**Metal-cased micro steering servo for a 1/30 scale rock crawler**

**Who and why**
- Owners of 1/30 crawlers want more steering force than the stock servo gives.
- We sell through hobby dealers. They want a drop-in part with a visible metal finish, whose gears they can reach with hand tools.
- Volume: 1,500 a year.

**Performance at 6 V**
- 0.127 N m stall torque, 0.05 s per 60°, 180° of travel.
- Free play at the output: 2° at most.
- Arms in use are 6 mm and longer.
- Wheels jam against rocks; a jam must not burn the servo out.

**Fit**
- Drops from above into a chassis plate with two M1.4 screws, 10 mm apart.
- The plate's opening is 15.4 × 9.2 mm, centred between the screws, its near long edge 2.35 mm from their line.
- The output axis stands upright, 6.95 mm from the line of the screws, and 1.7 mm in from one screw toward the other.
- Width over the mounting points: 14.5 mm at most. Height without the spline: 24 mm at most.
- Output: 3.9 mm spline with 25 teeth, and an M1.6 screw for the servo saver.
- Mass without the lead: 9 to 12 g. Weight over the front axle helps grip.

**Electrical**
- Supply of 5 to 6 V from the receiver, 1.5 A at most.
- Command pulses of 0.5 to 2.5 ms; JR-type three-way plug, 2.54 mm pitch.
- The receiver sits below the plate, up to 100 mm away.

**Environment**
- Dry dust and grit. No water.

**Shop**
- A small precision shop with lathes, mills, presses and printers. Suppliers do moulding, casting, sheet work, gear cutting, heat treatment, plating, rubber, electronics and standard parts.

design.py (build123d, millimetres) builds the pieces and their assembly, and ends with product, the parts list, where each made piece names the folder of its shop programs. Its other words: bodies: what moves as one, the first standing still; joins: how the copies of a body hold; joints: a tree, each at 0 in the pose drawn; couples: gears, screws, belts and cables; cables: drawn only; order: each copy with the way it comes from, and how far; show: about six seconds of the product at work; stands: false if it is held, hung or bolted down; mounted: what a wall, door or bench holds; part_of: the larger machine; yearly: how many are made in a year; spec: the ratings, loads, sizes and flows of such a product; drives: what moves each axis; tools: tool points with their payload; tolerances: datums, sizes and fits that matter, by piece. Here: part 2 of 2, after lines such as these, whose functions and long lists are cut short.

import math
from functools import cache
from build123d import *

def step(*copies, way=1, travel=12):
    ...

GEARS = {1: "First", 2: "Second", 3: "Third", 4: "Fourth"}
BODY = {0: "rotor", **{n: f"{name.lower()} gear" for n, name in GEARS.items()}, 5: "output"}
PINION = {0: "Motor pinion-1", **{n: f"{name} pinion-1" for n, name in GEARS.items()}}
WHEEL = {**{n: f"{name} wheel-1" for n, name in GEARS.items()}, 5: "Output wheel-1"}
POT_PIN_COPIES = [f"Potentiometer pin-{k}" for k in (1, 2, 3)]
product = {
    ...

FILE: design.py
    "order": [
        *[{"group": BODY[n], "steps": [{"put": [PINION[n]]}, step(WHEEL[n], way=-1, travel=3)]} for n in GEARS],
        # The motor's maker presses the pinion on before the cap closes the can, while the shaft's end can be backed up
        {"group": "motor", "steps": [{"put": ["Motor can-1", "Motor shaft-1", "Motor cap-1", "Motor terminal-1", "Motor terminal-2"]}, step("Motor pinion-1", travel=3)]},
        {"group": "output", "steps": [{"put": ["Output shaft-1"]}, step("Output stem-1", way=-1, travel=4), step("Output wheel-1", way=-1, travel=9)]},
        {"group": "cover", "steps": [{"put": ["Top cover-1"]}, step("Bearing inner ring-1", "Bearing outer ring-1", way=-1, travel=8)]},
        # The lead is threaded through case and grommet before it is soldered, and the case slides up it onto the grommet
        {"group": "bottom", "steps": [{"put": ["Bottom case-1"]}, step("Motor pad-1", travel=8), step("Grommet-1", travel=8)]},
        {"put": ["Middle case-1"]},
        step("Deck bush-1", travel=3),
        step("Main pin-1", "Side pin-1", travel=3),
        step("@motor", way=-1, travel=9),
        *[step(f"@{BODY[n]}", travel=6) for n in GEARS],
        step("@output", travel=9),
        step("@cover", travel=12),
        # The output is turned to neutral, and the potentiometer is pushed on its flat in plain view
        step("Potentiometer-1", "Potentiometer rotor-1", *POT_PIN_COPIES, way=-1, travel=7),
        step("Control board-1", way=-1, travel=7),
        step("@bottom", way=-1, travel=8),
        step("Top screw-1", "Top screw-2", travel=17),
        step("Bottom screw-1", way=-1, travel=17),
        {"put": ["Plug housing-1", "Socket contact-1", "Socket contact-2", "Socket contact-3"], "from": [0, -1, 0], "travel": 5},
    ],
    "show": [
        {"move": {"output": 90}, "seconds": 1.2},
        {"move": {"output": -90}, "seconds": 2},
        {"move": {"output": 35}, "seconds": 1},
        {"move": {"output": -35}, "seconds": 0.8},
        {"move": {"output": 0}, "seconds": 1},
    ],
    "stands": False,
    "mounted": ["Top cover-1"],
    "part_of": "1/30 scale rock crawler",
    "spec": {"grams": 10.3, "volts": 6, "watts": 7.2, "loads": [{"joint": "output", "newton_metres": 0.127}]},
}
